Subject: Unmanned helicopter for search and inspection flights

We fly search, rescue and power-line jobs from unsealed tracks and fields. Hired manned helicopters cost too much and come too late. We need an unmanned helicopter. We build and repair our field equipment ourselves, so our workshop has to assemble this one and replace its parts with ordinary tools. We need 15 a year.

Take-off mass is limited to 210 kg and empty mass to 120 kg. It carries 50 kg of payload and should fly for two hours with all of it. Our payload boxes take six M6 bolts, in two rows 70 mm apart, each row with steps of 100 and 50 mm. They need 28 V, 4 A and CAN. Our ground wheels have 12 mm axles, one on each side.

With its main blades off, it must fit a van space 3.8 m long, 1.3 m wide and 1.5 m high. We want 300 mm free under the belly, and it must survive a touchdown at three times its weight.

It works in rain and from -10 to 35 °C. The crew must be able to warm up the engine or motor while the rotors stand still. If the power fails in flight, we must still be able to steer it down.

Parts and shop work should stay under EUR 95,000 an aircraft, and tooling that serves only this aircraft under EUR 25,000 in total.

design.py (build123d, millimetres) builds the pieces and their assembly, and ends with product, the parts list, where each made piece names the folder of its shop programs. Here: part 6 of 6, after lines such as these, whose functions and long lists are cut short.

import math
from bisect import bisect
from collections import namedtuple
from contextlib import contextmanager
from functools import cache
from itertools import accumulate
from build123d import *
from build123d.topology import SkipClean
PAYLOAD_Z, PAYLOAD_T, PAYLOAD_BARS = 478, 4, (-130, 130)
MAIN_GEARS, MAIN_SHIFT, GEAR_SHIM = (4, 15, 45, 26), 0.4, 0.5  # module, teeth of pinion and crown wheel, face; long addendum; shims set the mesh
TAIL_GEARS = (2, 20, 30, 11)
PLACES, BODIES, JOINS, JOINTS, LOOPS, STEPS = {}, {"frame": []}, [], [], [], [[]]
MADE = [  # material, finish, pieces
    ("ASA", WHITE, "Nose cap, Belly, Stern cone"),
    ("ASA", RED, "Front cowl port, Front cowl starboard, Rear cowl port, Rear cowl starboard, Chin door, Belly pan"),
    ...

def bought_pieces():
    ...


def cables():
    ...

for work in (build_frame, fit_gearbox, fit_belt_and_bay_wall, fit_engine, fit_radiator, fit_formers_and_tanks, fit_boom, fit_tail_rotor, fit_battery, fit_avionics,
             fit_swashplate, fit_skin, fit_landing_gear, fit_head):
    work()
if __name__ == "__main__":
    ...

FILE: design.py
    product = {
        "name": "APID One unmanned helicopter",
        "yearly": 15,
        "pieces": {name: {"folder": name.lower().replace(" ", "_"), "material": material, "finish": finish}
                   for material, finish, names in MADE for name in names.split(", ")} | bought_pieces(),
        "bodies": BODIES,
        "joins": JOINS,
        "joints": JOINTS,
        "loops": LOOPS,
        "couples": [{"follows": "input shaft", "drive": "main rotor", "ratio": MAIN_GEARS[2] / MAIN_GEARS[1], "between": ["Main pinion-1", "Crown wheel-1"]},
                    {"follows": "tail rotor", "drive": "input shaft", "ratio": TAIL_GEARS[2] / TAIL_GEARS[1], "between": ["Tail pinion-1", "Tail gear-1"]},
                    {"follows": "crank", "drive": "input shaft", "between": ["Engine pulley-1", "Rotor pulley-1"], "belt": "Belt-1"}],  # clutch and freewheel engaged
        "drives": [{"joint": "main rotor", "by": ["Engine-1", "Crankshaft-1"], "rated": 310, "peak": 365, "speed": 6400},
                   *({"joint": f"servo {k}", "by": [f"Servo-{k}", f"Servo output-{k}"], "rated": 20, "peak": 33, "speed": 200} for k in (1, 2, 3)),
                   *({"joint": name, "by": [f"Small servo-{k}", f"Small servo output-{k}"], "rated": 6, "peak": 9, "speed": 250}
                     for k, name in enumerate(("throttle servo", "tail servo"), 1)),
                   {"joint": "fan", "by": ["Radiator-1", "Fan-1"], "rated": 0.95, "peak": 1.4, "speed": 18000}],
        "tools": [{"on": "Payload plate-1", "at": [0, 0, PAYLOAD_Z - PAYLOAD_T], "payload_kg": 50}],
        "balances": True,
        "cables": cables(),
        "order": STEPS[0],
        "show": [{"move": {"main rotor": -turn, "fan": 2 * turn, "throttle servo": throttle, "tail servo": tail, "servo 1": front, "servo 2": sides, "servo 3": sides},
                  "seconds": 1.5, "steady": True}
                 for turn, throttle, tail, front, sides in ((120, 35, 0, 0, 0), (330, 35, 16, 22, 22), (540, 25, -7, 4, 26), (720, 0, 0, 0, 0))],
        "spec": {"grams": 120000, "volts": 28,
                 "loads": [{"joint": "main rotor", "newton_metres": 365}, {"on": "Payload plate-1", "newtons": 490, "way": [0, 0, -1]}]}}
